We run field-robotics courses, lend vehicles to colleges and repair them ourselves. We need a small four-wheel-drive chassis with a gripper arm, driven by radio.

1. Volume: 1,000 a year.
2. It carries 5 kg of student equipment on a flat top of at least 180 x 100 mm. Our sensor mounts need 4 mm holes at 10 mm pitch.
3. The gripper picks objects up to 40 mm wide and 0.2 kg off the ground and carries them.
4. With full payload it does 0.8 m/s on level grass, climbs a 15 degree grass bank 5 m long, and turns on the spot.
5. All four wheels keep driving with one of them on a 30 mm stone. Ground clearance without payload is at least 40 mm.
6. Staff can re-level the vehicle with hand tools when equipment is added.
7. It fits a transport box of 500 x 360 x 160 mm with the arm level, and weighs at most 3.5 kg ready to run.
8. It runs on our 7.2 V NiMH packs: six sub-C cells, up to 134 x 47 x 24 mm, with XT60 plugs. They are charged in the vehicle.
9. Our receivers have three-pin servo plugs at 2.54 mm pitch. Students swap leads, and that must do no harm.
10. One switch cuts all power. A jammed wheel must not burn out a motor.
11. It works in dust and on wet grass, but not in rain or water.
12. Staff change a motor with ordinary hand tools and no soldering.
13. The maker is a small sheet-metal shop. Its folds can land a few tenths of a millimetre out, and it has no dedicated assembly fixtures.

# The design

**What the wheels must push**

I budget 2.68 kg ready to run, so with 5 kg on top and 0.2 kg in the jaws the vehicle weighs 7.9 kg, or 77 N. On a 15 degree bank with a rolling drag of 0.1 it needs 77 x (0.26 + 0.10) = 28 N. On 125 mm wheels that is 28 x 0.0625 / 4 = 0.44 N m a wheel.

Steered front wheels can't turn the vehicle on the spot, so I steer by skidding. With a 150 mm wheelbase, a 245 mm track and a friction of 0.6, the tyres resist with 0.6 x 77 x 0.075 = 3.5 N m. That takes 3.5 / 0.1225 x 0.0625 / 4 = 0.45 N m a wheel, so bank and turn ask for about the same motor.

One motor a side with belts would save two motors, but the belts would have to cross the suspension pivots and run through grass. I use four 25 mm gearmotors of 75:1, with 160 rpm free and 1.08 N m at stall. Free speed is 160 / 60 x 3.14 x 0.125 = 1.05 m/s. Level grass takes 0.12 N m a wheel, which leaves about 0.93 m/s. On the bank it does about 0.62 m/s, which takes 8 s.

**Keeping four wheels down**

On a rigid frame a 30 mm stone under one wheel lifts another clear, so each wheel gets its own swing arm. The motor lies in the arm, and the wheel's middle is 92.5 mm from a pivot that runs along the vehicle. The arm swings 20 degrees either side of level. At full bump the tyres lean in to about 73 mm from the centre line, which clears a body 120 mm wide at the axles.

The arm is a T-shaped housing of two mirrored halves, moulded in PA6-GF30. At 4,000 of each half a year, two moulds are justified. The halves clamp the gearbox, and the spring and stops sit inside the cross barrel, out of the grass.

The torsion spring is 3 mm wire at 98 N mm a degree. A front spring carries about 0.55 N m standing and 1.9 N m at full load. That is 14 degrees more swing, and leaves 9 before the buffers. Stress is 32 x 1,900 / (3.14 x 27) x 1.11 = 800 MPa at full load and about 1,150 at the upper stop.

For re-levelling, the spring hooks into a steel drum behind the bay's wall, and a set screw keys the drum to one of four holes. Friction alone would have to hold up to 3 N m; the key carries it as 3 / 0.006 = 500 N. Wall and drum have different hole pitches, so three of the holes are 2.5 degrees apart, or 92.5 x 0.044 = 4 mm at the wheel. The fourth is 5 degrees softer still, for lowering a lighter corner. Two corners can then be set 4, 8, 12 or 16 mm apart.

Each millimetre that 5 kg stands further forward sets the front and rear swing arms 49 / 150 x 92.5 / 98 = 0.31 degrees apart, and the gripper arm's weight takes 2.5 degrees from the start. Three holes span 5 degrees and would level 5 kg only up to 2.5 / 0.31 = 8 mm ahead of the middle. Four span 10, which gives 7.5 / 0.31 = 24 mm ahead or 12.5 / 0.31 = 40 mm behind. Sideways it is 49 / 245 x 92.5 / 98 = 0.19 degrees a millimetre, so about 40 mm, with one corner a step out.

The folds will not put the bay's walls exactly where I want them. I therefore let the walls follow the housing: a clip on the drum's stem ties one wall to it, and the flange of a bush ties the other. The bearing lengths then don't depend on the fold.

**Body**

Two folded bays carry the axles, a folded tray between them carries the pack, and a deck stands 30 mm above the bays on six posts. All four sheets are 5052 aluminium, 2 mm thick, punched, folded and black anodised. Steel of that thickness would add about 0.8 kg and use up all the slack under the 3.5 kg limit. Steel of 1 mm has about a third of the bending stiffness, and the deck already sags about 1 mm if 49 N stands midway between posts 150 mm apart.

The deck is 227 x 120 mm with 21 x 11 holes of the 10 mm grid. A gap of 5 mm between tray and bay holds the pivot screws' heads, which stand 3.5 mm out of the wall. The bay itself is the jig for hanging its two housings, so no fixture is needed.

**Picking things up**

The vehicle aims the gripper by turning, so the arm needs only a lift and a grip. Simple scissor jaws, pivoted 77 mm behind the object, would each stand 15 degrees open on a 40 mm piece. That slope is 0.27, almost the friction of 0.3, so a small jolt would squeeze the piece out. I carry each finger on a crank and parallel guide links instead, which keeps the jaws parallel. The two cranks mesh through gear teeth, so one mini servo drives both. The jaws open to 60 x (sin 68 - sin 6) = 49 mm.

The lift servo must hold 0.2 x 9.81 x 0.151 = 0.30 N m of payload and about 0.1 N m of arm. It is rated at 0.45 and stalls at 1.3. It swings with the arm between two side plates, held on both sides by the bracket's cheeks. At 30 degrees below level the jaws come to between 3 and 12 mm from the ground, depending on how far they are open.

Grip is the weak link. At the mini servo's rated 0.1 N m, nearly shut jaws squeeze with 0.1 / (2 x 0.03) = 1.7 N, and 2 x 0.3 x 1.7 = 1.0 N holds only 0.1 kg. For 0.2 kg the servo must give 0.2 N m, two thirds of its stall torque. I allow that for two minutes. A standard servo would grip harder, but it weighs three times as much, and would hang halfway out to the jaws. The gripper must have a low-profile one all the same, rated at 0.3 N m, which holds 2 x 0.3 x 0.3 / 0.06 = 3.0 N where 2.0 N are needed; a full-height case would touch the ground when the loaded vehicle picks something up. The 5 V supply must grow from 3 A, since two 2 A servos can draw 4 A, and both the servo's room beside the open jaws and the lift are to be checked: about 35 g more at 75 mm bring the lift to an estimated 0.30 + 0.10 + 0.03 = 0.43 of its 0.45 N m.

**Power and leads**

The pack lies flat in the tray, with the controller on a finned heat sink above it. The XT60 plug sits under the deck's left edge, where fingers reach it for charging. A 30 A rocker switch in the rear flange cuts everything. Motor leads rise through grommets to a screw terminal strip. The servo leads keep a bight of slack on the front bay for the arm's travel.

The gripper's lead has a 2 mm pitch plug that fits no other header. A receiver lead does fit the lift servo's header, so a 1 kilohm resistor there holds the current to about 5 mA.

On bare pins, a plug one pin out could put 5 V straight on a receiver's signal contact. The lift servo's header and the receiver's six therefore stand in one shroud of milled acetal, screwed to the board from below. It is 10 mm high and the pins reach 8.5, so a plug must be in its own pocket before it meets a pin. Two round corners in each pocket catch a plug that is turned back to front.

Each side may draw 3.5 A for good, and is cut at 400 A²s above that. The bank and the turn draw about 6 A a side, which allows about 17 s. Each motor also has a resettable fuse bonded to its rear bearing, for slow jams.

**Assembly and service**

Posts, upper housing halves, springs and stops go into each bay first. Then the motors are laid in from below and the lower halves close on them. The bays are pinned and bolted to the tray, then come pack, controller, arm, deck and wheels.

To change a motor, staff take off the deck, the wheel, its adapter and the lower half, and free two leads at the strip. The spare comes with fuse and leads attached.

**Check against the brief**

- Top and payload: payload met with the load centred, where the front springs keep 9 degrees; 5 kg right over the front axle puts them on the buffers, which stays open with the re-levelling below. The hole field is 200 x 100 mm, with six screw heads, 2.4 mm high, along its edges. The flat top is missed: the heads leave 100 - 5.6 = 94 mm between them where 100 are needed, so the deck screws must be countersunk.
- Gripper: width met at 49 mm. The 0.2 kg carry is missed as a lasting load: by calculation it holds for two minutes on smooth ground, and 0.1 kg for good, both with hardly any margin when the jaws are nearly shut.
- Speed, bank and turn: met by calculation, at 0.93 m/s, 8 s of an allowed 17, and 17 s of turning. Drag and friction are assumed, so all three are to be tested on grass. Bank and turn also draw about 3 A a motor, more than the 2.5 A that its fuse holds, so repeated climbs may open a warm fuse; its trip time at 3 A must be worked out, and a larger one chosen if that is too short, provided that it still protects a jammed motor.
- Stone: to be tested. Each corner must give 7.5 mm, or 4.6 degrees. The lightly loaded rear wheels have little to spare when the deck is empty: a spring there carries 3 x 98 = 290 N mm, the weight of the wheel and its motor adds roughly 160, and the stone takes 4.6 x 98 = 450. Softer rear springs must be worked out.
- Clearance: met with the arm level, at 49 mm under the housings and about 45 under the loop of the gripper's lead. At full payload the front housings drop to just under 30 mm, and that loop lower still. With both front corners left on the softest hole, an empty vehicle would have only 49 - 12 = 37 mm under the front housings. The loop hangs about 138 mm ahead of the front axle and would sink by 12 x 288 / 150 = 23 mm, to about 22, so staff must set both corners back when the equipment comes off.
- Re-levelling: met in part. The four settings make up 16 mm at a corner. By calculation that levels 5 kg up to 24 mm ahead of the middle, 40 behind it or about 40 to a side, which is to be tested; further out the vehicle keeps a tilt, and the buyer has yet to say how far out equipment goes. The range grows on the soft side only: each firmer step would add about 100 MPa at the upper stop, where the firmest already gives 1,250, and stiffer springs could lift a light rear wheel on the stone.
- Box: met. Length is 450 mm with the jaws shut, width 322 with the wheels at full droop, standing height 141.
- Mass: 2.68 kg by budget, to be weighed.
- Pack and charging: met, with 136 x 47.6 x 26 mm of room and the plug within reach.
- Swapped leads: met on paper for a lead on the wrong header, and for a plug one pin out, which the shroud keeps off the pins. A plug turned back to front is to be tested: the pocket's corners catch it by as little as 0.14 mm, so a hard push may still get it in. If it does, the key must grow. Plugs with a side tab don't fit until the tab is cut off, so the pockets need a slot if the buyer's have one.
- Switch: met, in the pack's red lead ahead of every load. Jammed wheel: to be tested, since the winding temperatures are estimates.
- Dust and wet grass: to be tested. Nothing is sealed, so the board at least needs a protective coating.
- Motor change: met, with screwdriver, hexagon keys and spanner, and screw terminals for the leads.
- Maker's limits: met. The bay is the jig, and its walls give 1 mm for 20 N where a fold is out.

Three more weak spots are mine. The wheel overhangs a 4 mm motor shaft: 20 N at 41 mm gives about 160 MPa at the flat, and a 3 g landing gives three times that; its fatigue must be worked out, and the wheel given its own bearing if the shaft falls short. The torsion springs' fatigue life at the stop is untested, and must be calculated too. The lift has no brake, so the arm may sag with the power off, and needs a rest if it does.

**Open points**

The model that follows doesn't have these changes yet, and they hold up the release:

- the gripper's larger servo, with the larger 5 V supply it needs. Its place has to be worked out: on the same shaft, a case of 40 x 20 mm would meet the right crank's pin with the jaws wide open.
- the countersunk deck screws.
- the controller board's protective coating.

design.py (build123d, millimetres) builds the pieces and their assembly, and ends with product, the parts list, where each made piece names the folder of its shop programs. Its other words: bodies: what moves as one, the first standing still; joins: how the copies of a body hold; joints: a tree, each at 0 in the pose drawn; stops: copies that meet at the end of a range; loops: pins that close a linkage; couples: gears, screws, belts and cables; rolls: how it runs on the floor; springs: their two ends; cables: drawn only; order: each copy with the way it comes from, and how far; show: about six seconds of the product at work; along: threaded on before the wire is fixed; carries: the load of its use; yearly: how many are made in a year; spec: the ratings, loads, sizes and flows of such a product; drives: what moves each axis; tools: tool points with their payload. Part 1 of 3:

FILE: design.py
"""Four-wheel-drive chassis with swing-arm suspension and a two-servo gripper arm. The front is -x."""
import math
from copy import deepcopy
from functools import cache

from build123d import *


# ---------------------------------------------------------------- chassis
SHEET = 2
BEND_R = 2
GRID = 10  # mounting grid: 4 mm holes at 10 mm pitch
GRID_HOLE = 4
BODY_W = 120
GRID_ROWS = range(-50, 51, GRID)
DECK_L = 227
DECK_COLUMNS = range(-100, 101, GRID)
DECK_FLANGE = 26
DECK_CORNER = 8
BAY_L = 72
BAY_H = 46
BAY_CORNER = 4
BAY_NOTCH_L = 40
BAY_NOTCH_Y = 35
BAY_COLUMNS = range(-25, 26, GRID)
PIVOT_DROP = 40  # from the bay's top to the pivots
PIVOT_Y = 30
PIVOT_HOLE = 6
ANCHOR_HOLE = 4.1  # for the screw that draws a spring's drum to the wall
STOP_R = 10  # from a pivot to the screws of its stop block
SCREW_HOLE = 3.2  # for M3, where a grid hole would leave too little under the head
TRAY_L = 68
TRAY_W = 140
TRAY_H = 38
TRAY_CORNER = 8
TRAY_RELIEF = 5
TRAY_ROWS = (10, 20, 30)
TRAY_BOLTS = (10, 30)  # above the tray's underside; the heads lie in the bays, where a straight driver reaches them
TRAY_PINS = [(-20, 20), (20, 20)]  # spring pins that locate a bay: y, and height
TRAY_PIN_L = 10
SPACER = (48, 30, 5)
SPACER_HOLE = 4.5  # clear of the pins
POST_L = 30
POST_AF = 5.5
POST_THREAD = 6  # depth of a standoff's thread, and length of its stud
POSTS = [(x, y) for x in (-100, -50, 100) for y in (-50, 50)]
SPARE_BOLT = (40, 30)  # in the front wall: y, and height above the pivots
AXLE_X = TRAY_L / 2 + SPACER[2] + BAY_L / 2
FRONT_X = -AXLE_X - BAY_L / 2
PIVOT_Z = 66.7
BAY_TOP = PIVOT_Z + PIVOT_DROP
DECK_TOP = BAY_TOP + POST_L + SHEET

# ---------------------------------------------------------------- suspension
CAMBER = 2.5  # droop of the unloaded housings
SWING = 20  # either side of level
DRAFT = 1
BARREL_D = 32
BARREL_L = 67
TUBE_D = 31
TUBE_L = 50
HOUSING_WALL = 3
HOUSING_BLEND = 2  # where the tube meets the barrel and its ears
BARREL_EDGE = 1
BARREL_BORE = BARREL_D / 2 - HOUSING_WALL  # radius
EAR = (50, 16, 4)
EAR_BOLT_X = 21
EAR_BOLT_Y = TUBE_L - EAR[1] / 2
CLAMP_GAP = 0.2  # on each half: the ears close on a gearbox of 24.5 to 25
FACE_WALL = 2  # the gearbox is screwed to it
BARREL_SCREW_X = 23.5
BARREL_SCREW_SEAT = 15
DIMPLE = (6.2, 2.4, 13)  # either side of a barrel screw: y, diameter, floor
BULKHEADS = ((14.25, 3), (23, 2.5))  # two seats for each pivot: middle, thickness
SADDLE = (3.2, 1.8)  # two webs between the seats of the spring pivot: y, thickness
DRAIN_Y = 40
LEAD_NOTCH = (3.6, 1.6)  # the halves grip the motor's two leads
PIVOT_AF = 10  # the hexagon clocks the cross thread
PIVOT_D = 9
PIVOT_FIT = 0.06
PIVOT_NOSE = 0.7  # chamfer on the corners of its tail
PIVOT_PLAY = 0.3  # either side of the wall
WALL_X = BAY_L / 2 - SHEET
PIVOT_TAIL = BULKHEADS[0][0] - 0.25  # it stops against the end of its seat
PIVOT_END = WALL_X - PIVOT_PLAY
PIVOT_L = PIVOT_END - PIVOT_TAIL
PIVOT_THREAD = 5.7
PIVOT_DRILL = 6.5
PIVOT_CROSS = BARREL_SCREW_X - PIVOT_TAIL
CHAMFER = 0.4
JOURNAL = (PIVOT_HOLE - 0.08, SHEET + 2 * PIVOT_PLAY)
BUSH_FLANGE = (8, 0.8)
BUSH_BORE = 3.1
BUSH_LEAD = 0.3
# Each spring lies on a drum in the barrel's outer end. The drum's stem is the outer bearing: it runs right through the spring pivot, greased, and carries 4 MPa at the upper stop.
# A clip on the stem and the bush's flange at the other end tie both walls to the housing. The walls give 1 mm for 20 N, so they follow it wherever the folds have left them.
DRUM = (18, 7.8)  # diameter, length
DRUM_SLOT = (3.3, 3.5)  # for the spring's hook: width, depth
ANCHOR_DEPTHS = (5.1, 6.2)  # M4 in the drum: tapped, drilled
PIVOT_HEX = WALL_X - DRUM[1] - PIVOT_PLAY - PIVOT_TAIL
SLEEVE = (14, 5)  # the spring pivot: across flats, bore
SLEEVE_TAIL = 15
SLEEVE_PLAY = 0.15  # at either end; the coil stays 0.25 or more off the wall
SLEEVE_L = WALL_X - DRUM[1] - SLEEVE_PLAY - SLEEVE_TAIL
CLIP = (4, 9, 0.7)  # DIN 6799: groove, outside, thickness
CLIP_GROOVE = (CLIP[2] + 0.05, 1.2)  # width, and the land behind it
STEM_D = SLEEVE[1] - PIVOT_FIT
CLIP_SEAT = DRUM[1] + SLEEVE_L + 2 * SLEEVE_PLAY + CLIP[2]  # from the wall to the groove's far flank
DRUM_L = CLIP_SEAT + CLIP_GROOVE[1]
# 98 N mm a degree. A front spring bears 0.55 N m as it stands, and 1.9 (800 MPa at the inner fibre) with 5 kg on the deck and 0.2 kg in the jaws,
# which leaves 9 degrees of travel; at the upper stop 2.7 (1150 MPa, 60% of the wire's strength), and 3.0 (1250 MPa) at the firmest setting, where the coil is still 0.4 wider than its drum.
SPRING_WIRE = 3
SPRING_R = 11.2
SPRING_PITCH = 3.03
SPRING_X = 26.2
SPRING_COIL = 700  # degrees
SPRING_PRELOAD = 5.5  # degrees, at the middle setting
HOOK_R = 3.8
HOOK_TAILS = (2.5, 1)  # through the barrel's wall, and in the drum
HOOK_LEANS = [math.degrees(math.asin(HOOK_R / (SPRING_R + s * HOOK_R))) for s in (1, -1)]
HOOK_ROOTS = [math.sqrt(SPRING_R * (SPRING_R + 2 * s * HOOK_R)) for s in (1, -1)]  # from the axis to where each tail begins
HOOK_TURN = -SPRING_COIL - sum(HOOK_LEANS) - math.degrees((DRUM_SLOT[0] - SPRING_WIRE) / 2 / (SPRING_R - HOOK_R))  # the hook bears on one side of the slot
# A headless index screw keys the drum to one of four holes in the wall: 500 N at the upper stop, 85 MPa in the wall. Wall and drum are drilled at different pitches,
# so the top, middle and bottom hole give 3, 5.5 and 8 degrees of preload, 4 mm of ride height apart; the fourth, inboard of the anchor screw, gives -2, for a lighter corner under load. To change it, slacken the anchor screw, take out the index screw,
# swing the wheel until a thread shows in the next hole, put the index screw in there, and tighten. Plain hexagon keys reach both, also beside the arm's bracket.
INDEX_R = 6
INDEX_PITCH = 48  # degrees, in the drum
INDEX_STEP = 2.5  # degrees
INDEX_HOLE = 3.1
INDEX_L = 6  # flush with the wall
INDEX_DEPTHS = (4.8, 5.6)  # M3 in the drum: tapped, drilled
INDEX_SOFT = (-3, -44)  # the fourth hole: steps from the middle setting, and its thread's turn from the drum's slot
INDEX_TURNS = [180 + (k - 1) * INDEX_PITCH for k in (-1, 0, 1)] + [INDEX_SOFT[1]]  # from the drum's slot, to either side for either hand of spring
INDEX_ANGLES = [(180 + HOOK_TURN) % 360 - CAMBER - turn - k * INDEX_STEP for k, turn in zip((-1, 0, 1, INDEX_SOFT[0]), INDEX_TURNS)]  # in the wall, up from outboard
INDEX_THREADS = sorted({s * turn % 360 for turn in INDEX_TURNS for s in (-1, 1)})
# In the barrel's inner end both wings of a block, screwed to the wall, meet buffers: 150 N on each in a bump of 3 g at full load.
STOP = (25, 6, 6)  # across the wings, their height, thickness
STOP_HUB = (14, PIVOT_D + 0.5)  # outside, bore
STOP_PAD = (5, 4.5, 2)
STOP_PAD_AT = (30.6, 9.5)  # along the barrel, and along a wing
# Two turns, with the hooks lying in grooves along the barrels: opposite swings stretch a loop by 2.6 mm, to 800 MPa with its preload.
LOOP_WIRE = 1
LOOP_R = 6.5
LOOP_TURNS = 2
LOOP_PITCH = 1.1
LOOP_X = 17
LOOP_SHIFT = 4
LOOP_REACH = PIVOT_Y - BARREL_BORE
LOOP_TILT = math.degrees(math.atan(LOOP_TURNS * LOOP_PITCH / 2 / LOOP_REACH))  # brings both hooks to the parting line
LOOP_NOTCH = (5.2, 2.8)  # the leg is free in it over the whole swing
LOOP_HOOK = (1.5, 2.5)  # radius, tail
LOOP_PRELOAD = 10  # degrees at each hook

# ---------------------------------------------------------------- wheels
MOTOR_D = 24.8  # 25D gearmotor
CAN_D = 24.4
MOTOR_BUSH = (7, 2.5)
MOTOR_HOLES = 17  # two M3 in the gearbox's face
MOTOR_THREAD = 5
MOTOR_Y = TUBE_L - FACE_WALL
MOTOR_L = 52
GEARBOX_L = 21
SHAFT_D = 3.98  # 4 mm D shaft
SHAFT_L = 13.5
SHAFT_FLAT = 1.5  # from the axis
MOTOR_TAGS = 8
MOTOR_TAG_L = 4
MOTOR_BOSS = (6.4, 1.5)  # the rear bearing
FUSE = (9, 8.9, 3)  # radial PTC fuse, bonded to that boss
FUSE_LEAD = (0.5, 5.05, 2.5)  # wire, pitch, and how far the second lead is bent away from the motor
FUSE_Z = -MOTOR_L - MOTOR_BOSS[1] - FUSE[2] / 2
FUSE_END = (MOTOR_TAGS - 0.5, FUSE_LEAD[1], -FUSE_LEAD[2])  # where the red lead is soldered on
ADAPTER_Y = TUBE_L + 2
ADAPTER_L = 31
ADAPTER_D = 11
ADAPTER_BORE = (4, 11)
ADAPTER_THREAD = 11
HEX_AF = 12  # 12 mm model-car wheel hexagon
HEX_L = 7
SET_SCREWS = (3, 7.5)  # along the adapter
SET_SCREW_L = 4
WHEEL_Y = 92.5  # from the pivot to the wheel's middle
RIM_R = 29.5
RIM_HALF = 26
BEAD_R = 26.5
BEAD_Z = 23.5
BEAD = (BEAD_R + 0.05, BEAD_Z - 0.05)  # the tyre's, with room for the glue
WELL_R = 24.6
DISH = (12, 15)  # the spokes' back and face
HUB_SEAT = ADAPTER_Y + ADAPTER_L - WHEEL_Y
HUB_SOCKET = 5
HUB_FLOOR = 3
SPOKES = 18
SPOKE_W = 2.6
SPOKE_SPAN = (11.8, 21.6)
TYRE_R = 56.5
TYRE_HALF = 29
SHOULDER = (53.6, 18)  # where the crown turns into the sidewall
SIDEWALL_R = 39  # at the widest
TYRE_WALL = 1.6
FOAM_HALF = 22
LUGS = 18  # on each side
LUG_H = 3
LUG_W = ((43, 8.6), (54, 10.2), (60.5, 6.8))  # radius, and width round the tyre
LUG_KNEE = 23.5  # where a lug straightens
LUG_END = 44  # on the sidewall
LUG_SLANT = 28
RIDGE_W = 2.4
SPIKES = ((7.5, 62.5), (20.5, 60.3))  # from the middle, and the radius of the tip
SPIKE_D = (5.2, 1.4)
SPIKE_H = 4
TREAD_TURN = (13, 2, 19, 5)  # degrees

# ---------------------------------------------------------------- arm
PITCH = 10  # below level
LIFT_RANGE = (-30, 95)  # from level
LIFT_REACH = 46.5
LIFT_RISE = 15
ARM_SHEET = 2.5
BRACKET_W = 56
BRACKET_H = 25
BRACKET_BOLT = (20, 5)
BRACKET_HOLE = 3.4
CHEEK_WINDOW = (8, 35, 15.5, 4)  # from, to, height, corner
BASE_WINDOW = (30, 15, 2)
HORN_D = 20
HORN_R = 7.5
HORN_ANGLES = (0, 90, 270)
HORN_ACCESS = 8
PLATE_SPAN = (-19, 52)
PLATE_H = 29
PLATE_CORNER = 10
PLATE_GAP = 20.5
SERVO = (40, 20)  # standard servo case
SERVO_MID = 10
SERVO_HOLES = [(SERVO_MID + a * 24.25, b * 5) for a in (-1, 1) for b in (-1, 1)]
SERVO_EAR = 2.5
SERVO_DOWN = 30
SERVO_POST = PLATE_GAP - SERVO_EAR
BLOCK_SPAN = (42.5, 54)
BLOCK_H = 29
BLOCK_R = 3
BLOCK_SIDE = (47, 5)
BLOCK_FRONT = 9.5

# ---------------------------------------------------------------- gripper
JAW_SHEET = 3
ANGLE = (22, 12, 12.5, 1.5)  # width, foot, upright, thickness
ANGLE_BOLT = (62, 6)
MODULE = 1.75
TEETH = 16
BACKLASH = 0.14
TIP_R = 15.5
ROOT_R = 11.7
RIGHT_TEETH = (50, 7, 1)  # degrees from the crank's arm to the first tooth, their number, and their side
LEFT_TEETH = (RIGHT_TEETH[0] + 180 / TEETH, 6, -1)
CRANK_AT = (74.5, MODULE * TEETH / 2)
GUIDE_AT = (93.5, 5)
FINGER_PIN = (GUIDE_AT[0] - CRANK_AT[0], GUIDE_AT[1] - CRANK_AT[1])
LINK_L = 30
CRANK_W = 8
CRANK_HOLES = 6.5
LINK_EYE = 7.5
LINK_W = 3.8
JAW_OPEN = 48  # degrees of the cranks from straight ahead
JAW_SHUT = 6
JAW_WIDE = 68
JAW_FACE = -CRANK_AT[1] - LINK_L * math.sin(math.radians(JAW_SHUT))
JAW_TIP = (44.5, -12.5)
JAW_NOTCHES = (44.2, 45.8, 47.4, 49)
BUSH_HOLE = 5
BUSH_COLLAR = 7
BUSH_PLAY = 0.1
CRANK_Z = 6.5
BUSH_Z = -JAW_SHEET / 2 - BUSH_PLAY
WASHER_T = 0.5
LOW_LINK_Z = BUSH_Z - WASHER_T - JAW_SHEET
MINI = (27, 13)  # mini servo case
MINI_MID = 6
MINI_HOLES = (MINI_MID - 16.1, MINI_MID + 16.1)  # the case keeps the nuts from turning
MINI_SPACER = 6
MINI_EAR = 2
MINI_DOWN = 23.5
MINI_BOOT = (4, 5.4, 3.6)  # round its lead: length, and width and height at the case
MINI_RIB = (5.5, 1, 4)  # on each side of an ear: length, thickness, height
MINI_Z = -JAW_SHEET / 2 - MINI_SPACER

# ---------------------------------------------------------------- electrics
BATTERY = (47, 134, 24)  # the largest stick pack of six sub-C cells (IEC HR23/43)
BATTERY_CAP = 10
LEAD_SLEEVES = (-8, -3)  # on the cap: red, black
LEAD_SLEEVE = (3.8, 14)
BATTERY_PAD = (10, 70, 1.5)  # foam above and below the pack
PAD_SQUEEZED = 1
BATTERY_Z = PIVOT_Z + SHEET + PAD_SQUEEZED
BATTERY_TOP = BATTERY_Z + BATTERY[2]
BATTERY_END = (BATTERY_CAP - BATTERY[1]) / 2
XT60 = (15.6, 8.2, 7.2)  # the pack's plug: width, height, pitch
XT60_L = (8, 16, 7.5, 3)  # grip of the plug, socket, nose, solder cups
XT60_AT = (24, -44, DECK_TOP - 10.6)  # under the deck's left edge, where fingers reach it
SINK_W = 60
SINK_SPAN = (-37, 54)
SINK_BASE = 3
FINS = 14
FIN = (1.3, 9, 3.2)  # thickness, depth, pitch
SINK_POST = 35
SINK_POSTS = [(x, y) for x in (-27, 27) for y in (-33.5, 50)]  # 47.6 clear between their corners
SINK_Z = PIVOT_Z + SHEET + SINK_POST
BOARD_W = 57
BOARD_SPAN = (-35, 51)
BOARD_NOTCH = 3.4  # round the sink's screws, so that sink and board lift off as one
BOARD_T = 1.6
BOARD_HOLES = [(x, y) for x in (-25, 25) for y in (-18.5, 41)]
BOARD_GAP = 5  # squeezes the 6 mm gap pad, and leaves 1.6 under the terminals' pins
BOARD_Z = SINK_Z + SINK_BASE + BOARD_GAP
GAP_PAD = (-4, -13, 18, 40)  # middle and size
TERMINALS = {"left": -28, "right": -9, "battery": 8}  # along the board's rear edge
TERMINAL_X = 22.5
TERMINAL_PITCH = 5.08  # Phoenix MKDS 3/2-5.08
TERMINAL_BODY = (11.2, 18)  # depth, height
TERMINAL_PIN = (5.3, 5)  # behind the mouth, length
PIN_X = TERMINAL_X - TERMINAL_PIN[0]
TERMINAL_Z = BOARD_Z + BOARD_T + 4
HEADERS = [(-24.5, 22), (-24.7, 32)]  # lift and gripper servo
PIN_PITCH = 2.54  # servo plug
HEADER_H = 2.5
PLUG_H = 14
SHROUD = (54, 11.2, 10)  # round the servo headers, whose pins end 1.5 below its top
SHROUD_POCKET = (2.9, 8.2, 1.1)  # for a servo plug; the round corners are the key
SHROUD_FOOT = (4, 9.2, 2.8)  # room for a header's body
SHROUD_ROW = [(HEADERS[0][0] + 6 * k, HEADERS[0][1]) for k in range(9)]
SHROUD_BOLTS = [SHROUD_ROW[1], SHROUD_ROW[7]]
SERVO_HEADERS = [p for p in SHROUD_ROW if p not in SHROUD_BOLTS]  # the lift servo's, then the receiver's six
PH_PITCH = 2  # JST PH, 3 poles: the gripper's plug fits no other header, and no other plug fits the gripper's
PH_BODY = (4.5, 7.9, 6)
PH_OFFSET = -0.55  # of the body's middle from the pins
PH_WALL = 0.5
PH_FLOOR = 1.2
PH_KEY = 3
PH_PIN = (0.5, 3.4)  # square, tail
PH_HOLE = 0.75
PH_PLAY = 0.1
PH_MATED = 8
STRIP_AT = (50, -30)
STRIP_POLES = 6
STRIP_W = 19
STRIP_H = 15.5
STRIP_MID = 3.9
STRIP_TUBE = 5.4
STRIP_BODY = 7.4
STRIP_SCREWS = 4.8
SWITCH_AT = (-15, 15)  # y, and depth under the deck's top
SWITCH_CUT = (28.5, 13)  # cut-out of a 31 x 15 rocker switch
SWITCH_BODY = 12.5
SWITCH_DEPTH = 20
SWITCH_TABS = (0, 10)
TAB = (0.8, 6.3)  # flat tab for a push-on receptacle
RECEPTACLE_L = 20
ROCKER_R = 12.5
ROCKER_TILT = 10
MOTOR_WIRE = 1.6  # 20 AWG
POWER_WIRE = 2.6  # 14 AWG
BRIDGE_WIRE = 2.2  # 16 AWG
SERVO_WIRE = 1.2  # 22 AWG; the gripper's extension is 24 AWG, which the PH contacts take
LEAD_HOLES_X = 15  # behind each axle, in the bay's top
LEAD_HOLES_Y = (-30, -20, -10, 0)
GROMMET = (2, 6.5, 1)  # bore, outside, lip
RELIEF_AT = (-80, 25)  # tie for the servo leads, through two grid holes
LANE_Z = DECK_TOP - 11  # where leads run over the board
TOP_LANE_Z = DECK_TOP - 5  # and over its terminals

UP = (Align.CENTER, Align.CENTER, Align.MIN)
DOWN = (Align.CENTER, Align.CENTER, Align.MAX)


def polar(r, degrees):
    return r * math.cos(math.radians(degrees)), r * math.sin(math.radians(degrees))


def outline(*corners):
    """A face through corners (x, y) or (x, y, radius)."""
    face = Face(Wire.make_polygon([c[:2] for c in corners]))
    for c in corners:
        if len(c) > 2:
            face = face.fillet_2d(c[2], [face.vertices().sort_by_distance((*c[:2], 0))[0]])
    return face if face.normal_at().Z > 0 else -face


def channel(length, height, t, r):
    """Section of a sheet bent to a U: its back lies on y = 0, its legs point to -y."""
    a, b = length / 2, length / 2 - t
    return outline((-a, -height), (-a, 0, r + t), (a, 0, r + t), (a, -height), (b, -height), (b, -t, r), (-b, -t, r), (-b, -height))


def wall_outline(width, height, r):
    """A flange seen square on: its root lies on y = 0, its free corners are round."""
    return outline((-width / 2, 0), (-width / 2, -height, r), (width / 2, -height, r), (width / 2, 0))


# ---------------------------------------------------------------- chassis pieces
DECK_TOP_HOLES = [(x, y) for x in DECK_COLUMNS for y in GRID_ROWS]
DECK_FRONT_HOLES = [(y, -k * GRID) for y in GRID_ROWS for k in (1, 2)]
DECK_REAR_HOLES = [(y, z) for y, z in DECK_FRONT_HOLES if abs(y - SWITCH_AT[0]) > SWITCH_CUT[0] / 2 + GRID_HOLE]
BAY_TOP_HOLES = [(x, y) for x in BAY_COLUMNS for y in GRID_ROWS if abs(x) > BAY_NOTCH_L / 2 or abs(y) < BAY_NOTCH_Y]
PIVOTS = [(s * PIVOT_Y, -PIVOT_DROP) for s in (-1, 1)]
STOP_HOLES = [(y + s * STOP_R, z) for y, z in PIVOTS for s in (-1, 1)]
INDEX_HOLES = [(y + math.copysign(1, y) * u, z + v) for y, z in PIVOTS for u, v in (polar(INDEX_R, a) for a in INDEX_ANGLES)]
BAY_SCREW_HOLES = STOP_HOLES + [(0, z - PIVOT_DROP) for z in TRAY_BOLTS]
BAY_OUTER_HOLES = [(y, -k * GRID) for y in GRID_ROWS for k in (1, 2, 3, 4) if (y, -k * GRID) not in PIVOTS]
BAY_INNER_HOLES = [p for p in BAY_OUTER_HOLES if p not in BAY_SCREW_HOLES]
TRAY_COLUMNS = range(-60, 61, GRID)
TRAY_FLOOR_HOLES = [(x, y) for x in BAY_COLUMNS for y in TRAY_COLUMNS if all(math.dist((x, y), p) > GRID / 2 for p in SINK_POSTS)]
TRAY_BOLT_HOLES = [(0, z) for z in TRAY_BOLTS]
TRAY_SIDE_HOLES = [(y, z) for y in GRID_ROWS for z in TRAY_ROWS if (y, z) not in TRAY_BOLT_HOLES]
TRAY_END_HOLES = [(x, z) for x in range(-20, 21, GRID) for z in TRAY_ROWS]


def make_deck():
    with BuildPart() as deck:
        with BuildSketch(Plane.XZ):
            add(channel(DECK_L, DECK_FLANGE, SHEET, BEND_R))
        extrude(amount=BODY_W / 2, both=True)
        with BuildSketch(Plane.YZ):
            add(wall_outline(BODY_W, DECK_FLANGE, DECK_CORNER))
        extrude(amount=DECK_L, both=True, mode=Mode.INTERSECT)
        with Locations(*DECK_TOP_HOLES):
            Hole(GRID_HOLE / 2, 2 * SHEET)
        for side, holes in ((-1, DECK_FRONT_HOLES), (1, DECK_REAR_HOLES)):
            with Locations(Plane.YZ.offset(side * DECK_L / 2)), Locations(*holes):
                Cylinder(GRID_HOLE / 2, 3 * SHEET, mode=Mode.SUBTRACT)
        with Locations((DECK_L / 2, SWITCH_AT[0], -SWITCH_AT[1])):
            Box(3 * SHEET, *SWITCH_CUT, mode=Mode.SUBTRACT)
    return deck.part


def bay_notch():
    """Corners of the notch over a motor tube."""
    x, y, r = BAY_NOTCH_L / 2, BODY_W / 2, BAY_CORNER
    return (-x - 2 * r, y + r), (-x - 2 * r, y), (-x, y, r), (-x, BAY_NOTCH_Y, r), (x, BAY_NOTCH_Y, r), (x, y, r), (x + 2 * r, y), (x + 2 * r, y + r)


def make_axle_bay():
    """Open below; the wall at +x faces the tray."""
    with BuildPart() as bay:
        with BuildSketch(Plane.XZ):
            add(channel(BAY_L, BAY_H, SHEET, BEND_R))
        extrude(amount=BODY_W / 2, both=True)
        with BuildSketch(Plane.YZ):
            add(wall_outline(BODY_W, BAY_H, BAY_CORNER))
        extrude(amount=BAY_L, both=True, mode=Mode.INTERSECT)
        with BuildSketch():
            add(outline(*bay_notch()))
            mirror(about=Plane.XZ)
        extrude(amount=-SHEET, mode=Mode.SUBTRACT)
        with Locations(*BAY_TOP_HOLES):
            Hole(GRID_HOLE / 2, 2 * SHEET)
        for side, holes, pivot in ((-1, BAY_OUTER_HOLES, ANCHOR_HOLE), (1, BAY_INNER_HOLES, PIVOT_HOLE)):
            with Locations(Plane.YZ.offset(side * BAY_L / 2)):
                with Locations(*holes):
                    Cylinder(GRID_HOLE / 2, 3 * SHEET, mode=Mode.SUBTRACT)
                with Locations(*PIVOTS):
                    Cylinder(pivot / 2, 3 * SHEET, mode=Mode.SUBTRACT)
        with Locations(Plane.YZ.offset(BAY_L / 2)), Locations(*BAY_SCREW_HOLES):
            Cylinder(SCREW_HOLE / 2, 3 * SHEET, mode=Mode.SUBTRACT)
        with Locations(Plane.YZ.offset(-BAY_L / 2)), Locations(*INDEX_HOLES):
            Cylinder(INDEX_HOLE / 2, 3 * SHEET, mode=Mode.SUBTRACT)
    return bay.part


def make_battery_tray():
    with BuildPart() as tray:
        for section, face, span, width, holes in ((Plane.XZ, Plane.YZ, TRAY_L, TRAY_W, TRAY_SIDE_HOLES), (Plane.YZ, Plane.XZ, TRAY_W, TRAY_L, TRAY_END_HOLES)):
            with BuildPart():
                with BuildSketch(section):
                    add(channel(span, TRAY_H, SHEET, BEND_R), rotation=180)
                extrude(amount=width / 2, both=True)
                with BuildSketch(face):
                    add(wall_outline(width - 2 * TRAY_RELIEF, TRAY_H, TRAY_CORNER), rotation=180)
                    with Locations(*holes):
                        Circle(GRID_HOLE / 2, mode=Mode.SUBTRACT)
                extrude(amount=span, both=True, mode=Mode.INTERSECT)
        with Locations(*TRAY_FLOOR_HOLES):
            Cylinder(GRID_HOLE / 2, 3 * SHEET, mode=Mode.SUBTRACT)
        with Locations(*SINK_POSTS):
            Cylinder(SCREW_HOLE / 2, 3 * SHEET, mode=Mode.SUBTRACT)
        with Locations(Plane.YZ), Locations(*TRAY_BOLT_HOLES):
            Cylinder(SCREW_HOLE / 2, 2 * TRAY_L, mode=Mode.SUBTRACT)
    return tray.part


def make_tray_spacer():
    with BuildPart() as spacer:
        with BuildSketch():
            RectangleRounded(*SPACER[:2], 3)
            with Locations(*[(y, z - sum(TRAY_BOLTS) / 2) for y, z in TRAY_BOLT_HOLES + TRAY_PINS]):
                Circle(SPACER_HOLE / 2, mode=Mode.SUBTRACT)
        extrude(amount=SPACER[2])
    return spacer.part


# ---------------------------------------------------------------- suspension pieces
@cache
def housing_skin():
    """The outside of a housing half: the barrel lies along x, the motor tube along +y, the parting on z = 0."""
    with BuildPart() as skin:
        with BuildSketch(Plane.YZ):
            Circle(BARREL_D / 2)
        extrude(amount=BARREL_L, both=True)
        with BuildSketch(Plane.XZ):
            Circle(TUBE_D / 2)
        extrude(amount=-TUBE_L - 5)
        fillet(skin.edges().filter_by(GeomType.BSPLINE), HOUSING_BLEND)
        with BuildSketch():
            with Locations((0, TUBE_L)):
                RectangleRounded(EAR[0], 2 * EAR[1], 1)
        extrude(amount=EAR[2], taper=2 * DRAFT)
        with BuildSketch():  # drafted ends
            Rectangle(BARREL_L, 2 * TUBE_L)
        extrude(amount=BARREL_D, taper=DRAFT, mode=Mode.INTERSECT)
        fillet([e for e in skin.edges() if abs(e.center().X) > BARREL_L / 2 - 1 and e.center().Z > 1], BARREL_EDGE)
        fillet([e for e in skin.edges().filter_by(Axis.Y) if abs(e.center().Z - EAR[2]) < 0.01 and abs(e.center().X) < TUBE_D / 2], HOUSING_BLEND)
    return skin.part


@cache
def housing_seats():
    """Seats for the barrel screws' heads, and the small holes beside them."""
    y, d, floor = DIMPLE
    with BuildPart() as seats:
        with Locations(*[(s * BARREL_SCREW_X, 0, BARREL_SCREW_SEAT) for s in (-1, 1)]):
            Cone(3, 3.15, 3, align=UP)
        with Locations((0, 0, floor)), GridLocations(2 * BARREL_SCREW_X, 2 * y, 2, 2):
            Cone(d / 2, d / 2 + 0.1, 4, align=UP)
    return seats.part


def buffer_seat(side):
    """Where a buffer lies in a half whose stop is at +x: z = 0 is the face of the wing at the end of the swing."""
    return Rot(side * SWING, 0, 0) * Pos(STOP_PAD_AT[0], side * STOP_PAD_AT[1], STOP[1] / 2)


def make_housing_half():
    """The stop lies in the barrel's end at +x, the spring in that at -x."""
    bore, ((inner, _), (outer, _)), post = BARREL_BORE, BULKHEADS, HOOK_R - SPRING_WIRE / 2
    with BuildPart() as ribs:
        with BuildSketch():
            for x, thickness in BULKHEADS:
                with GridLocations(2 * x, 1, 2, 1):
                    Rectangle(thickness, BARREL_D)
            with Locations((-(inner + outer) / 2, 0)), GridLocations(1, 2 * SADDLE[0], 1, 2):
                Rectangle(outer - inner, SADDLE[1])
        extrude(amount=BARREL_D / 2, taper=-DRAFT)
        with BuildSketch():  # the barrel screws' way to the pivots
            with GridLocations(2 * outer, 1, 2, 1):
                Rectangle(5, 3.9)
        extrude(amount=BARREL_D / 2, taper=DRAFT, mode=Mode.SUBTRACT)
        for side in (-1, 1):  # ledges for the buffers
            near, far = ((buffer_seat(side) * Pos(0, side * k * STOP_PAD[1] / 2, STOP_PAD[2])).position for k in (-1, 2))
            with BuildSketch(Plane.YZ.offset(outer)):
                add(outline((near.Y, near.Z), (far.Y, far.Z), (far.Y, BARREL_D / 2), (near.Y - side * 0.3, BARREL_D / 2)))
            extrude(amount=BARREL_L / 2)
    with BuildPart() as room:
        with BuildSketch(Plane.YZ):
            Circle(bore)
        extrude(amount=BARREL_L, both=True)
        with BuildSketch(Plane.XZ):
            Circle(MOTOR_D / 2)
        extrude(amount=-TUBE_L)
        with BuildSketch(Plane.XY.offset(bore + 1)):  # drafted face wall: the gearbox's rim seats on it
            Rectangle(2 * BARREL_L, 2 * MOTOR_Y)
        extrude(amount=-BARREL_D / 2, taper=-DRAFT / 2, mode=Mode.INTERSECT)
        add(ribs.part, mode=Mode.SUBTRACT)
    with BuildPart() as hook_notch:  # its mouth is rounded to the spring's bend
        r = SPRING_WIRE / 2 + 0.03
        with BuildSketch():
            with Locations((0, -HOOK_ROOTS[0])):
                Rectangle(r, HOUSING_WALL, align=(Align.MIN, Align.MAX))
                Rectangle(r + post / 2, post, align=(Align.MIN, Align.MIN))
            with Locations((r + post, -HOOK_ROOTS[0])):
                Circle(post, mode=Mode.SUBTRACT)
        revolve(axis=Axis.Y)
    with BuildPart() as half:
        add(housing_skin())
        add(room.part, mode=Mode.SUBTRACT)
        for tail, flats, length in ((PIVOT_TAIL, PIVOT_AF, PIVOT_HEX), (-SLEEVE_TAIL, SLEEVE[0], -SLEEVE_L)):  # seats for the pivots
            with BuildSketch(Plane.YZ.offset(tail)):
                RegularPolygon(flats / 2, 6, major_radius=False)
            extrude(amount=length, mode=Mode.SUBTRACT)
        with BuildSketch(Plane.YZ.offset(-SLEEVE_TAIL)):  # room for the stem's clip
            Circle(CLIP[1] / 2 + 0.5)
        extrude(amount=SLEEVE_TAIL - MOTOR_D / 2, mode=Mode.SUBTRACT)
        with BuildSketch(Plane.XZ.offset(bore - 2)):  # notches for the motor's leads and the loop springs
            SlotOverall(*LEAD_NOTCH)
            with GridLocations(2 * LOOP_X, 1, 2, 1):
                SlotOverall(*LOOP_NOTCH, rotation=90)
        extrude(amount=2 * HOUSING_WALL, mode=Mode.SUBTRACT)
        groove = sum(LOOP_HOOK) + 0.3  # in which a loop spring's hook turns
        with Locations((0, -bore)), GridLocations(2 * LOOP_X + groove, 1, 2, 1):
            Cylinder(LOOP_WIRE / 2 + 0.02, groove, rotation=(0, 90, 0), mode=Mode.SUBTRACT)
        with Locations((-SPRING_X, 0)):
            add(hook_notch.part, mode=Mode.SUBTRACT)
        with BuildSketch(Plane.XZ.offset(-TUBE_L)):  # notches for the gearbox's bush and screws
            Circle(MOTOR_BUSH[0] / 2 + 0.2)
            with GridLocations(MOTOR_HOLES, 1, 2, 1):
                Circle(SCREW_HOLE / 2)
        extrude(amount=FACE_WALL, mode=Mode.SUBTRACT)
        with Locations((0, TUBE_L)):  # the halves close on the gearbox before they meet
            Box(BARREL_L, 2 * (TUBE_L - 20), 2 * CLAMP_GAP, mode=Mode.SUBTRACT)
        add(housing_seats(), mode=Mode.SUBTRACT)
        with Locations((0, 0, bore - 1)), GridLocations(2 * BARREL_SCREW_X, 1, 2, 1):
            Cone(1.66, 1.6, HOUSING_WALL + 1, align=UP, mode=Mode.SUBTRACT)
        with Locations(*[(s * EAR_BOLT_X, EAR_BOLT_Y) for s in (-1, 1)]):
            Cone(1.7, 1.6, EAR[2] + 1, align=UP, mode=Mode.SUBTRACT)
        with Locations((0, DRAIN_Y, 11)):
            Cone(1.3, 1.2, 5, align=UP, mode=Mode.SUBTRACT)
    return half.part


def make_mirrored_half():
    with BuildPart() as half:
        add(make_housing_half())
        mirror(about=Plane.YZ, mode=Mode.REPLACE)
    return half.part


def blind_thread(d, depths):
    """Tapped at the major diameter, then the tapping drill with its point; the mouth lies on z = 0."""
    (tapped, drilled), core = depths, (d - PITCHES[d]) / 2
    with BuildPart(mode=Mode.PRIVATE) as hole:
        with BuildSketch(Plane.XZ):
            add(outline((0, 0), (d / 2, 0), (d / 2, -tapped), (core, -tapped), (core, -drilled), (0, -drilled - 0.6 * core)))
        revolve(axis=Axis.Z)
    return hole.part


def make_pivot():
    """Hexagon bar, from its tail on z = 0 to the end of its round neck."""
    corner, r, end_thread = PIVOT_AF / math.sqrt(3), (PIVOT_D - PIVOT_FIT) / 2, blind_thread(3, (PIVOT_THREAD, PIVOT_DRILL))
    with BuildPart() as part:
        with BuildSketch(Plane.XZ):
            add(outline((0, 0), (corner - PIVOT_NOSE, 0), (corner + 0.1, PIVOT_NOSE + 0.1), (corner + 0.1, PIVOT_HEX), (r, PIVOT_HEX, 0.2), (r, PIVOT_L - CHAMFER), (r - CHAMFER, PIVOT_L), (0, PIVOT_L)))
        revolve(axis=Axis.Z)
        with BuildSketch():
            RegularPolygon(corner, 6)
        extrude(amount=PIVOT_L, mode=Mode.INTERSECT)
        with Locations((0, 0, PIVOT_CROSS)):
            Cylinder(1.5, 2 * PIVOT_AF, rotation=(90, 0, 0), mode=Mode.SUBTRACT)  # M3 for the barrel screws
        with Locations((0, 0, PIVOT_L)):
            add(end_thread, mode=Mode.SUBTRACT)
    return part.part


def make_spring_pivot():
    """A sleeve of hexagon bar that turns on the drum's stem; its tail lies on z = 0."""
    corner, bore = SLEEVE[0] / math.sqrt(3), SLEEVE[1] / 2
    with BuildPart() as part:
        with BuildSketch(Plane.XZ):
            add(outline((bore, 0), (corner - PIVOT_NOSE, 0), (corner + 0.1, PIVOT_NOSE + 0.1), (corner + 0.1, SLEEVE_L - PIVOT_NOSE - 0.1), (corner - PIVOT_NOSE, SLEEVE_L),
                        (bore + CHAMFER, SLEEVE_L), (bore, SLEEVE_L - CHAMFER)))
        revolve(axis=Axis.Z)
        with BuildSketch():
            RegularPolygon(corner, 6)
        extrude(amount=SLEEVE_L, mode=Mode.INTERSECT)
        with Locations((0, 0, BARREL_SCREW_X - SLEEVE_TAIL)):
            Cylinder(1.5, 2 * SLEEVE[0], rotation=(90, 0, 0), mode=Mode.SUBTRACT)  # M3 for the sleeve screws; the room under their tips holds grease
    return part.part


def make_spring_drum():
    """The face that lies on the wall is z = 0, with body and stem below it. Slot and index threads suit a spring of either hand."""
    (d, length), (width, depth), post, root = DRUM, DRUM_SLOT, HOOK_R - SPRING_WIRE / 2, HOOK_ROOTS[1]
    stem, groove, flank = STEM_D / 2, CLIP[0] / 2, CLIP_GROOVE[0] - CLIP_SEAT
    anchor_thread, index_thread = blind_thread(4, ANCHOR_DEPTHS), blind_thread(3, INDEX_DEPTHS)
    with BuildPart() as drum:
        with BuildSketch(Plane.XZ):
            add(outline((0, 0), (d / 2, 0), (d / 2, CHAMFER - length), (d / 2 - CHAMFER, -length), (stem, -length, 0.4), (stem, flank), (groove, flank), (groove, -CLIP_SEAT),
                        (stem, -CLIP_SEAT), (stem, CHAMFER - DRUM_L), (stem - CHAMFER, -DRUM_L), (0, -DRUM_L)))
        revolve(axis=Axis.Z)
        with BuildSketch():
            with Locations((root, 0)):
                SlotCenterToCenter(2 * HOOK_TAILS[1], width)
                Rectangle(d / 2, width + 2 * post, align=(Align.MIN, Align.CENTER))
                with GridLocations(1, width + 2 * post, 1, 2):
                    Circle(post, mode=Mode.SUBTRACT)
        extrude(amount=-depth, mode=Mode.SUBTRACT)
        add(anchor_thread, mode=Mode.SUBTRACT)
        with Locations(*[polar(INDEX_R, a) for a in INDEX_THREADS]):
            add(index_thread, mode=Mode.SUBTRACT)
    return drum.part


def make_stop_block():
    """The wings lie along x."""
    with BuildPart() as block:
        with BuildSketch() as shape:
            RectangleRounded(*STOP[:2], 1)
            Circle(STOP_HUB[0] / 2)
            fillet([v for v in shape.vertices() if abs(abs(v.Y) - STOP[1] / 2) < 0.01 and abs(v.X) < STOP_HUB[0] / 2], 1)
            Circle(STOP_HUB[1] / 2, mode=Mode.SUBTRACT)
            with GridLocations(2 * STOP_R, 1, 2, 1):
                Circle(1.5, mode=Mode.SUBTRACT)  # M3
        extrude(amount=STOP[2])
    return block.part


def bush(journal, collar):
    """A shouldered bush for an M3 screw: (diameter, length) of the journal, which starts on z = 0, and of the collar."""
    with BuildPart() as part:
        Cylinder(journal[0] / 2, journal[1], align=UP)
        chamfer(part.edges().sort_by(Axis.Z)[0], BUSH_LEAD)
        with Locations((0, 0, journal[1])):
            Cylinder(collar[0] / 2, collar[1], align=UP)
        Cylinder(BUSH_BORE / 2, journal[1] + collar[1], align=UP, mode=Mode.SUBTRACT)
    return part.part


def make_pivot_bush():
    return bush(JOURNAL, BUSH_FLANGE)


def torsion_path(hand):
    """The wire's middle, about z: a hook comes in from +x, the coil climbs clockwise to hand * z and ends in a hook that points at the axis."""
    rise, end = hand * SPRING_PITCH * SPRING_COIL / 360, -HOOK_LEANS[0] - SPRING_COIL
    at = lambda r, a, z=0: Vector(*polar(r, a), z)
    coil = [at(SPRING_R, -HOOK_LEANS[0] - SPRING_COIL * k / 60, rise * k / 60) for k in range(61)]
    outer = [at(SPRING_R + HOOK_R, -HOOK_LEANS[0]) + at(HOOK_R, 90 + (90 - HOOK_LEANS[0]) * k / 2) for k in range(3)]
    inner = [at(SPRING_R - HOOK_R, end, rise) + at(HOOK_R, end - (90 + HOOK_LEANS[1]) * k / 2) for k in range(3)]
    with BuildLine() as path:
        Line(outer[0] + Vector(HOOK_TAILS[0], 0), outer[0])
        ThreePointArc(*outer)
        Spline(*coil, tangents=[at(1, -HOOK_LEANS[0] - 90), at(1, end - 90)], tangent_scalars=(1, 1))
        ThreePointArc(*inner)
        Line(inner[2], inner[2] - at(HOOK_TAILS[1], end - HOOK_LEANS[1]))
    return path.wire()


def bent_wire(path, d):
    with BuildPart() as wire:
        with BuildSketch(Plane(path @ 0, z_dir=path % 0)):
            Circle(d / 2)
        sweep(path=path)
    return wire.part


def make_left_hand_spring():
    return bent_wire(torsion_path(1), SPRING_WIRE)


def make_right_hand_spring():
    return bent_wire(torsion_path(-1), SPRING_WIRE)


def loop_path():
    """From a hook at -y through the loop to a hook at +y; both tails point to +x."""
    (r, tail), steps, high = LOOP_HOOK, 24 * LOOP_TURNS, LOOP_TURNS * LOOP_PITCH / 2
    loop = [Vector(*polar(LOOP_R, 15 * k), high * (2 * k / steps - 1)) + Vector(-LOOP_R, LOOP_SHIFT) for k in range(steps + 1)]
    with BuildLine() as path:
        for side, start in ((-1, loop[0]), (1, loop[-1])):
            bend = [(r - x, side * (LOOP_REACH - r + y), side * high) for x, y in (polar(r, a) for a in (0, 45, 90))]
            Line(start, bend[0])
            ThreePointArc(*bend)
            Line(bend[2], (r + tail, side * LOOP_REACH, side * high))
        Spline(*loop, tangents=[(0, 1, 0), (0, 1, 0)], tangent_scalars=(1, 1))
    return Wire.combine(path.edges())[0]


def make_loop_spring():
    return bent_wire(loop_path(), LOOP_WIRE)


# ---------------------------------------------------------------- wheel pieces
def make_gearmotor():
    """The gearbox's face lies on z = 0."""
    with BuildPart() as motor:
        Cylinder(MOTOR_D / 2, GEARBOX_L, align=DOWN)
        Cylinder(CAN_D / 2, MOTOR_L, align=DOWN)
        chamfer(motor.edges().filter_by(GeomType.CIRCLE).sort_by(Axis.Z)[-1], 0.4)
        with BuildSketch(Plane.XY.offset(-4.5), Plane.XY.offset(2.5 - MOTOR_L)):  # seams of the front plate and the brush cap
            Circle(MOTOR_D)
            Circle(MOTOR_D / 2 - 0.6, mode=Mode.SUBTRACT)
        extrude(amount=0.3, mode=Mode.SUBTRACT)
        Cylinder(MOTOR_BUSH[0] / 2, MOTOR_BUSH[1], align=UP)
        with Locations((0, 0, -MOTOR_L)):
            Cylinder(MOTOR_BOSS[0] / 2, MOTOR_BOSS[1], align=DOWN)
            with GridLocations(2 * MOTOR_TAGS, 1, 2, 1):
                Box(0.5, 2, MOTOR_TAG_L, align=DOWN)
        with Locations((0, 0, FUSE_Z)):  # the tags' solder eyes
            Cylinder(FUSE_LEAD[0] / 2 + 0.03, MOTOR_D, rotation=(0, 90, 0), mode=Mode.SUBTRACT)
        with PolarLocations(MOTOR_HOLES / 2, 2):
            Hole(1.5, MOTOR_THREAD)  # M3
        with PolarLocations(9, 2, 90):
            Hole(2, 1)
        with Locations((0, 0, MOTOR_BUSH[1])):
            Hole(SHAFT_D / 2 + 0.025, 12.7)
    return motor.part


def make_gearmotor_shaft():
    with BuildPart() as shaft:
        with Locations((0, 0, -10)):
            Cylinder(SHAFT_D / 2, SHAFT_L + 10, align=UP)
        chamfer(shaft.edges().sort_by(Axis.Z)[-1], 0.3)
        with Locations((SHAFT_FLAT + 1, 0, SHAFT_L)):
            Box(2, SHAFT_D, 10, align=DOWN, mode=Mode.SUBTRACT)
    return shaft.part


def make_motor_fuse():
    """It lies about the motor's axis. The first lead runs along +x through the plus tag, the second is bent away from the motor."""
    (wire, pitch, _), (x, y, z) = FUSE_LEAD, FUSE_END
    with BuildLine() as bent:
        FilletPolyline((0, y, 0), (x, y, 0), (x, y, z), radius=2 * wire)
    second = bent_wire(bent.wire(), wire)
    with BuildPart() as fuse:
        with Locations((1, pitch / 2)):
            Box(*FUSE)
        fillet(fuse.edges(), 1)
        Cylinder(wire / 2, MOTOR_TAGS + 1, rotation=(0, 90, 0), align=UP)
        add(second)
    return fuse.part


def make_wheel_adapter():
    corner, neck = HEX_AF / math.sqrt(3), ADAPTER_L - HEX_L
    bore, depth = ADAPTER_BORE[0] / 2, ADAPTER_BORE[1]
    with BuildPart() as adapter:
        with BuildSketch(Plane.XZ):
            add(outline((bore + CHAMFER, 0), (ADAPTER_D / 2 - CHAMFER, 0), (ADAPTER_D / 2, CHAMFER), (ADAPTER_D / 2, neck, 0.4), (corner + 0.1, neck), (corner + 0.1, ADAPTER_L - 1.2),
                        (corner - 1.1, ADAPTER_L), (2, ADAPTER_L), (2, ADAPTER_L - ADAPTER_THREAD), (1.65, ADAPTER_L - ADAPTER_THREAD),
                        (1.65, depth + 1), (bore - 0.1, depth + 0.9), (bore - 0.1, depth), (bore, depth), (bore, CHAMFER)))
        revolve(axis=Axis.Z)
        with BuildSketch():
            RegularPolygon(corner, 6)
        extrude(amount=ADAPTER_L, mode=Mode.INTERSECT)
        with Locations(*[(0, 0, z) for z in SET_SCREWS]):
            Cylinder(1.5, ADAPTER_D, rotation=(0, 90, 0), align=UP, mode=Mode.SUBTRACT)  # M3
    return adapter.part


RIM_OUTSIDE = [(WELL_R, 16), (BEAD_R, 18), (BEAD_R, BEAD_Z), (RIM_R, BEAD_Z + 0.4), (RIM_R, RIM_HALF - 0.5)]

RIM_GROOVE = [(RIM_R - 1, RIM_HALF), (RIM_R - 1.4, RIM_HALF - 0.3), (RIM_R - 1.8, RIM_HALF)]  # sets off the lip
RIM_INSIDE = [(RIM_R - 0.5, RIM_HALF), *RIM_GROOVE, (RIM_R - 2.6, RIM_HALF, 1.5), (24.6, RIM_HALF - 1.5, 1.5), (24.4, 19, 0.8), (22.6, 18, 1)]
HUB_END = HUB_SEAT - HUB_SOCKET
HUB_TOP = DISH[1] + 1
RIM_BACK = [(8.7, HUB_END), (9.1, DISH[0] + 1, 0.8), (22.2, DISH[0])]


@cache
def rim_windows():
    near, far = (r * math.tan(math.pi / SPOKES) - SPOKE_W / 2 for r in SPOKE_SPAN)
    with BuildPart() as windows:
        with BuildSketch(Plane.XY.offset(DISH[0] - 1)):
            with PolarLocations(0, SPOKES):
                add(outline((SPOKE_SPAN[0], -near), (SPOKE_SPAN[1], -far), (SPOKE_SPAN[1], far), (SPOKE_SPAN[0], near)))
        extrude(amount=6, taper=-2 * DRAFT)
    return windows.part


def make_rim():
    """Its middle plane is z = 0, the spokes face +z."""
    flip = lambda points: [(r, -z, *blend) for r, z, *blend in reversed(points)]
    with BuildPart() as rim:
        with BuildSketch(Plane.XZ):
            add(outline(*flip(RIM_OUTSIDE + RIM_INSIDE), *RIM_OUTSIDE, *RIM_INSIDE, (22.4, DISH[1]), (11, HUB_TOP), (6.5, HUB_TOP, 0.8), (6.1, HUB_SEAT + HUB_FLOOR, 0.8),
                        (2.2, HUB_SEAT + HUB_FLOOR), (2.15, HUB_SEAT), (5, HUB_SEAT), (5, HUB_END), *RIM_BACK))
        revolve(axis=Axis.Z)
        add(rim_windows(), mode=Mode.SUBTRACT)
        with BuildSketch(Plane.XY.offset(HUB_SEAT)):  # socket for the wheel hexagon
            RegularPolygon(HEX_AF / 2 + 0.1, 6, major_radius=False)
        extrude(amount=-HUB_SOCKET, taper=-DRAFT / 2, mode=Mode.SUBTRACT)
        with Locations((0, 0, HUB_TOP)), PolarLocations(9.1, 6):  # mock wheel nuts
            Cone(1.7, 1.5, 1.2, align=UP)
            Cone(0.6, 0.75, 1.2, align=UP, mode=Mode.SUBTRACT)
    return rim.part


@cache
def tyre_hollow():
    """The air chamber, and the bore between the beads."""
    w, (r, z) = TYRE_WALL, SHOULDER
    with BuildPart() as hollow:
        with BuildSketch(Plane.XZ):
            with BuildLine():
                ThreePointArc((r - w, 0.8 - z), (TYRE_R - w, 0), (r - w, z - 0.8))
                Line((0, -BEAD[1]), (0, BEAD[1]))
                for s in (-1, 1):
                    Polyline((0, s * BEAD[1]), (BEAD[0], s * BEAD[1]), (BEAD[0], s * 20), (BEAD[0] + 2.5, s * 20), (32, s * 23.4))
                    ThreePointArc((32, s * 23.4), (35.3, s * 25.5), (SIDEWALL_R, s * (TYRE_HALF - w)))
                    ThreePointArc((SIDEWALL_R, s * (TYRE_HALF - w)), (46.3, s * 23.7), (r - w, s * (z - 0.8)))
            make_face()
        revolve(axis=Axis.Z)
    return hollow.part


@cache
def tyre_skin():
    """The outside of a tyre: its middle plane is z = 0, the chevrons point clockwise."""
    crown, (r, z) = TYRE_R + LUG_H, SHOULDER
    with BuildSketch(Plane.XZ) as carcass:
        with BuildLine():
            ThreePointArc((r, -z), (TYRE_R, 0), (r, z))
            Line((0, -BEAD[1]), (0, BEAD[1]))
            for s in (-1, 1):
                ThreePointArc((r, s * z), (48, s * 25.9), (SIDEWALL_R, s * TYRE_HALF))
                ThreePointArc((SIDEWALL_R, s * TYRE_HALF), (34, s * 28), (RIM_R + 0.2, s * (RIM_HALF - 0.6)))
                Polyline((RIM_R + 0.2, s * (RIM_HALF - 0.6)), (RIM_R + 0.2, s * (BEAD_Z + 0.35)), (BEAD[0], s * BEAD[1]), (0, s * BEAD[1]))
        make_face()
    with BuildPart() as lug:  # a slanted bar, trimmed to the tread's contour
        with BuildSketch(Plane.XZ):
            with BuildLine():
                ThreePointArc((crown, 0), (crown - 0.7, 11.5), (crown - 3, 23))
                ThreePointArc((crown - 3, 23), (54, 26.6), (50, TYRE_HALF - 0.8))
                Polyline((50, TYRE_HALF - 0.8), (LUG_END, TYRE_HALF - 0.5), (LUG_END, TYRE_HALF - 2), (47.2, 25), (r - 1, z - 0.4), (TYRE_R - 1, 0), (crown, 0))
            make_face()
        revolve(axis=Axis.Z)
        slope = math.tan(math.radians(LUG_SLANT))
        side = lambda z: (z - LUG_KNEE) * slope
        section = Plane.XY.offset(LUG_KNEE) * outline(*[(x, s * w / 2) for s in (1, -1) for x, w in LUG_W[::s]])
        add(extrude(section, TYRE_HALF, dir=(0, -slope, -1), mode=Mode.PRIVATE) + extrude(section, TYRE_HALF, mode=Mode.PRIVATE), mode=Mode.INTERSECT)
        for height, tip in SPIKES:
            with Locations(Location((0, 0, height), (0, 0, math.degrees(math.asin(side(height) / crown))))), Locations(Location((tip - SPIKE_H, 0, 0), (0, 90, 90))):
                Cone(SPIKE_D[0] / 2, SPIKE_D[1] / 2, SPIKE_H, align=UP)
    with BuildPart() as tyre:
        add(carcass.sketch)
        revolve(axis=Axis.Z)
        with BuildSketch(Plane.XZ):  # the ridge where the lugs meet
            with Locations((crown - 1.8, 0)):
                Rectangle(3.8, RIDGE_W)
        revolve(axis=Axis.Z)
        with PolarLocations(0, LUGS):
            add(lug.part)
        with PolarLocations(0, LUGS, 180 / LUGS):
            add(lug.part.mirror(Plane.XY))
    return deepcopy(tyre.part)


def make_tyre():
    with BuildPart() as tyre:
        add(tyre_skin())
        add(tyre_hollow(), mode=Mode.SUBTRACT)
    return tyre.part


def make_tyre_foam():
    """A plain ring of foam, as it lies squeezed between rim and tyre."""
    well, edge = RIM_OUTSIDE[0], (32, FOAM_HALF)
    with BuildPart() as foam:
        with BuildSketch(Plane.XZ):
            add(outline((WELL_R, 0), well, edge, (TYRE_R, FOAM_HALF), (TYRE_R, 0)))
            mirror(about=Plane.XZ)
        revolve(axis=Axis.Z)
        add(tyre_hollow(), mode=Mode.INTERSECT)
    return foam.part


# ---------------------------------------------------------------- arm pieces
def make_arm_bracket():
    """Its back lies on x = 0, its cheeks reach along +x."""
    start, end, height, corner = CHEEK_WINDOW
    with BuildPart() as bracket:
        with BuildSketch():
            add(channel(BRACKET_W, LIFT_REACH + BRACKET_H / 2, ARM_SHEET, ARM_SHEET), rotation=90)
        extrude(amount=BRACKET_H / 2, both=True)
        with BuildSketch(Plane.XZ):
            Rectangle(LIFT_REACH, BRACKET_H, align=(Align.MIN, Align.CENTER))
            with Locations((LIFT_REACH, 0)):
                Circle(BRACKET_H / 2)
                Circle(HORN_ACCESS / 2, mode=Mode.SUBTRACT)
                with Locations(*[polar(HORN_R, a) for a in HORN_ANGLES]):
                    Circle(1.35, mode=Mode.SUBTRACT)
            with Locations(((start + end) / 2, 0)):
                RectangleRounded(end - start, height, corner, mode=Mode.SUBTRACT)
        extrude(amount=BRACKET_W, both=True, mode=Mode.INTERSECT)
        with BuildSketch(Plane.YZ):
            RectangleRounded(*BASE_WINDOW)
            with GridLocations(2 * BRACKET_BOLT[0], 2 * BRACKET_BOLT[1], 2, 2):
                Circle(BRACKET_HOLE / 2)
        extrude(amount=ARM_SHEET, mode=Mode.SUBTRACT)
    return bracket.part


def make_side_plate():
    with BuildPart() as plate:
        with BuildSketch():
            with Locations((sum(PLATE_SPAN) / 2, 0)):
                RectangleRounded(PLATE_SPAN[1] - PLATE_SPAN[0], PLATE_H, PLATE_CORNER)
            with Locations((SERVO_MID, 0)):  # window for a standard servo, notched for its ribs
                RectangleRounded(SERVO[0] + 0.6, SERVO[1] + 0.6, 0.8, mode=Mode.SUBTRACT)
                RectangleRounded(SERVO[0] + 8, 4, 0.8, mode=Mode.SUBTRACT)
            with Locations(*SERVO_HOLES, (BLOCK_SPAN[0] - 2, 0)):
                Circle(1.35, mode=Mode.SUBTRACT)
            with Locations(*[(BLOCK_SIDE[0], s * BLOCK_SIDE[1]) for s in (-1, 1)]):
                Circle(1.6, mode=Mode.SUBTRACT)
        extrude(amount=ARM_SHEET)
    return plate.part


def make_end_block():
    """Its front face lies on x = 0; z runs from side plate to side plate."""
    length = BLOCK_SPAN[1] - BLOCK_SPAN[0]
    with BuildPart() as block:
        with BuildSketch():
            RectangleRounded(length, BLOCK_H, BLOCK_R, align=(Align.MAX, Align.CENTER))
            with Locations(*[(BLOCK_SIDE[0] - BLOCK_SPAN[1], s * BLOCK_SIDE[1]) for s in (-1, 1)]):
                Circle(1.5, mode=Mode.SUBTRACT)  # M3
        extrude(amount=PLATE_GAP)
        with Locations(*[(0, s * BLOCK_FRONT, PLATE_GAP / 2) for s in (-1, 1)]):
            Cylinder(1.5, 3 * length, rotation=(0, 90, 0), mode=Mode.SUBTRACT)  # M3
    return block.part


def servo_case(size, mid, top, down):
    """A servo's case in three layers: the output is on z, the ears' upper face on z = 0."""
    with BuildPart() as case:
        with BuildSketch(Plane.XY.offset(-down)):
            with Locations((mid, 0)):
                RectangleRounded(*size, 1.2)
        extrude(amount=top + down)
        with BuildSketch(Plane.XY.offset(-down + 4), Plane.XY.offset(-5.5)):
            with Locations((mid, 0)):
                Rectangle(size[0] + 1, size[1] + 1)
                RectangleRounded(size[0] - 0.4, size[1] - 0.4, 1, mode=Mode.SUBTRACT)
        extrude(amount=0.3, mode=Mode.SUBTRACT)
        with Locations((mid, 0, -down)), GridLocations(size[0] - 5, size[1] - 5, 2, 2):  # case screws
            Cylinder(1.8, 1, align=UP, mode=Mode.SUBTRACT)
            Cylinder(1.5, 1.2, align=UP)
        with Locations((mid - size[0] / 2, 0, 4 - down)):  # the lead's outlet
            Box(2, 3.8, 2.4)
    return case.part


def make_lift_servo():
    top, end = 7.3, SERVO_MID + SERVO[0] / 2
    with BuildPart() as servo:
        add(servo_case(SERVO, SERVO_MID, top, SERVO_DOWN))
        with BuildSketch(Plane.XZ):  # the lid steps down over the motor
            add(outline((end - 9, top), (end - 6, top - 2.5), (end - 1, top - 2.5), (end, top - 3.5), (end, top)))
        extrude(amount=SERVO[1], both=True, mode=Mode.SUBTRACT)
        with BuildSketch():
            with Locations((SERVO_MID, 0)):
                RectangleRounded(SERVO[0] + 14.5, SERVO[1] - 1, 2)
            with Locations(*SERVO_HOLES):
                Circle(1.5, mode=Mode.SUBTRACT)
        extrude(amount=-SERVO_EAR)
        with Locations((SERVO_MID, 0)):
            Box(SERVO[0] + 7, 2, 2, align=UP)  # ribs of the ears
        with Locations((0, 0, top)):
            Cylinder(6.5, 1.7, align=UP)
            with Locations((8.5, 0)):
                Cylinder(5, 1, align=UP)
        with Locations((0, 0, top + 1.7)):
            Hole(3, 6.2)
        with Locations((0, 0, -SERVO_DOWN)):
            Cylinder(3, 5, align=DOWN)  # idle shaft
    return servo.part


def servo_disc(face, d, t, hub, hole_r, holes, hole_d):
    """A round horn whose outer face lies on z = face, with its hub below."""
    with BuildPart() as disc:
        with Locations((0, 0, face)):
            Cylinder(d / 2, t, align=DOWN)
            Cylinder(hub[0] / 2, hub[1], align=DOWN)
            with PolarLocations(hole_r, holes):
                Hole(hole_d / 2, t)
    return disc.part
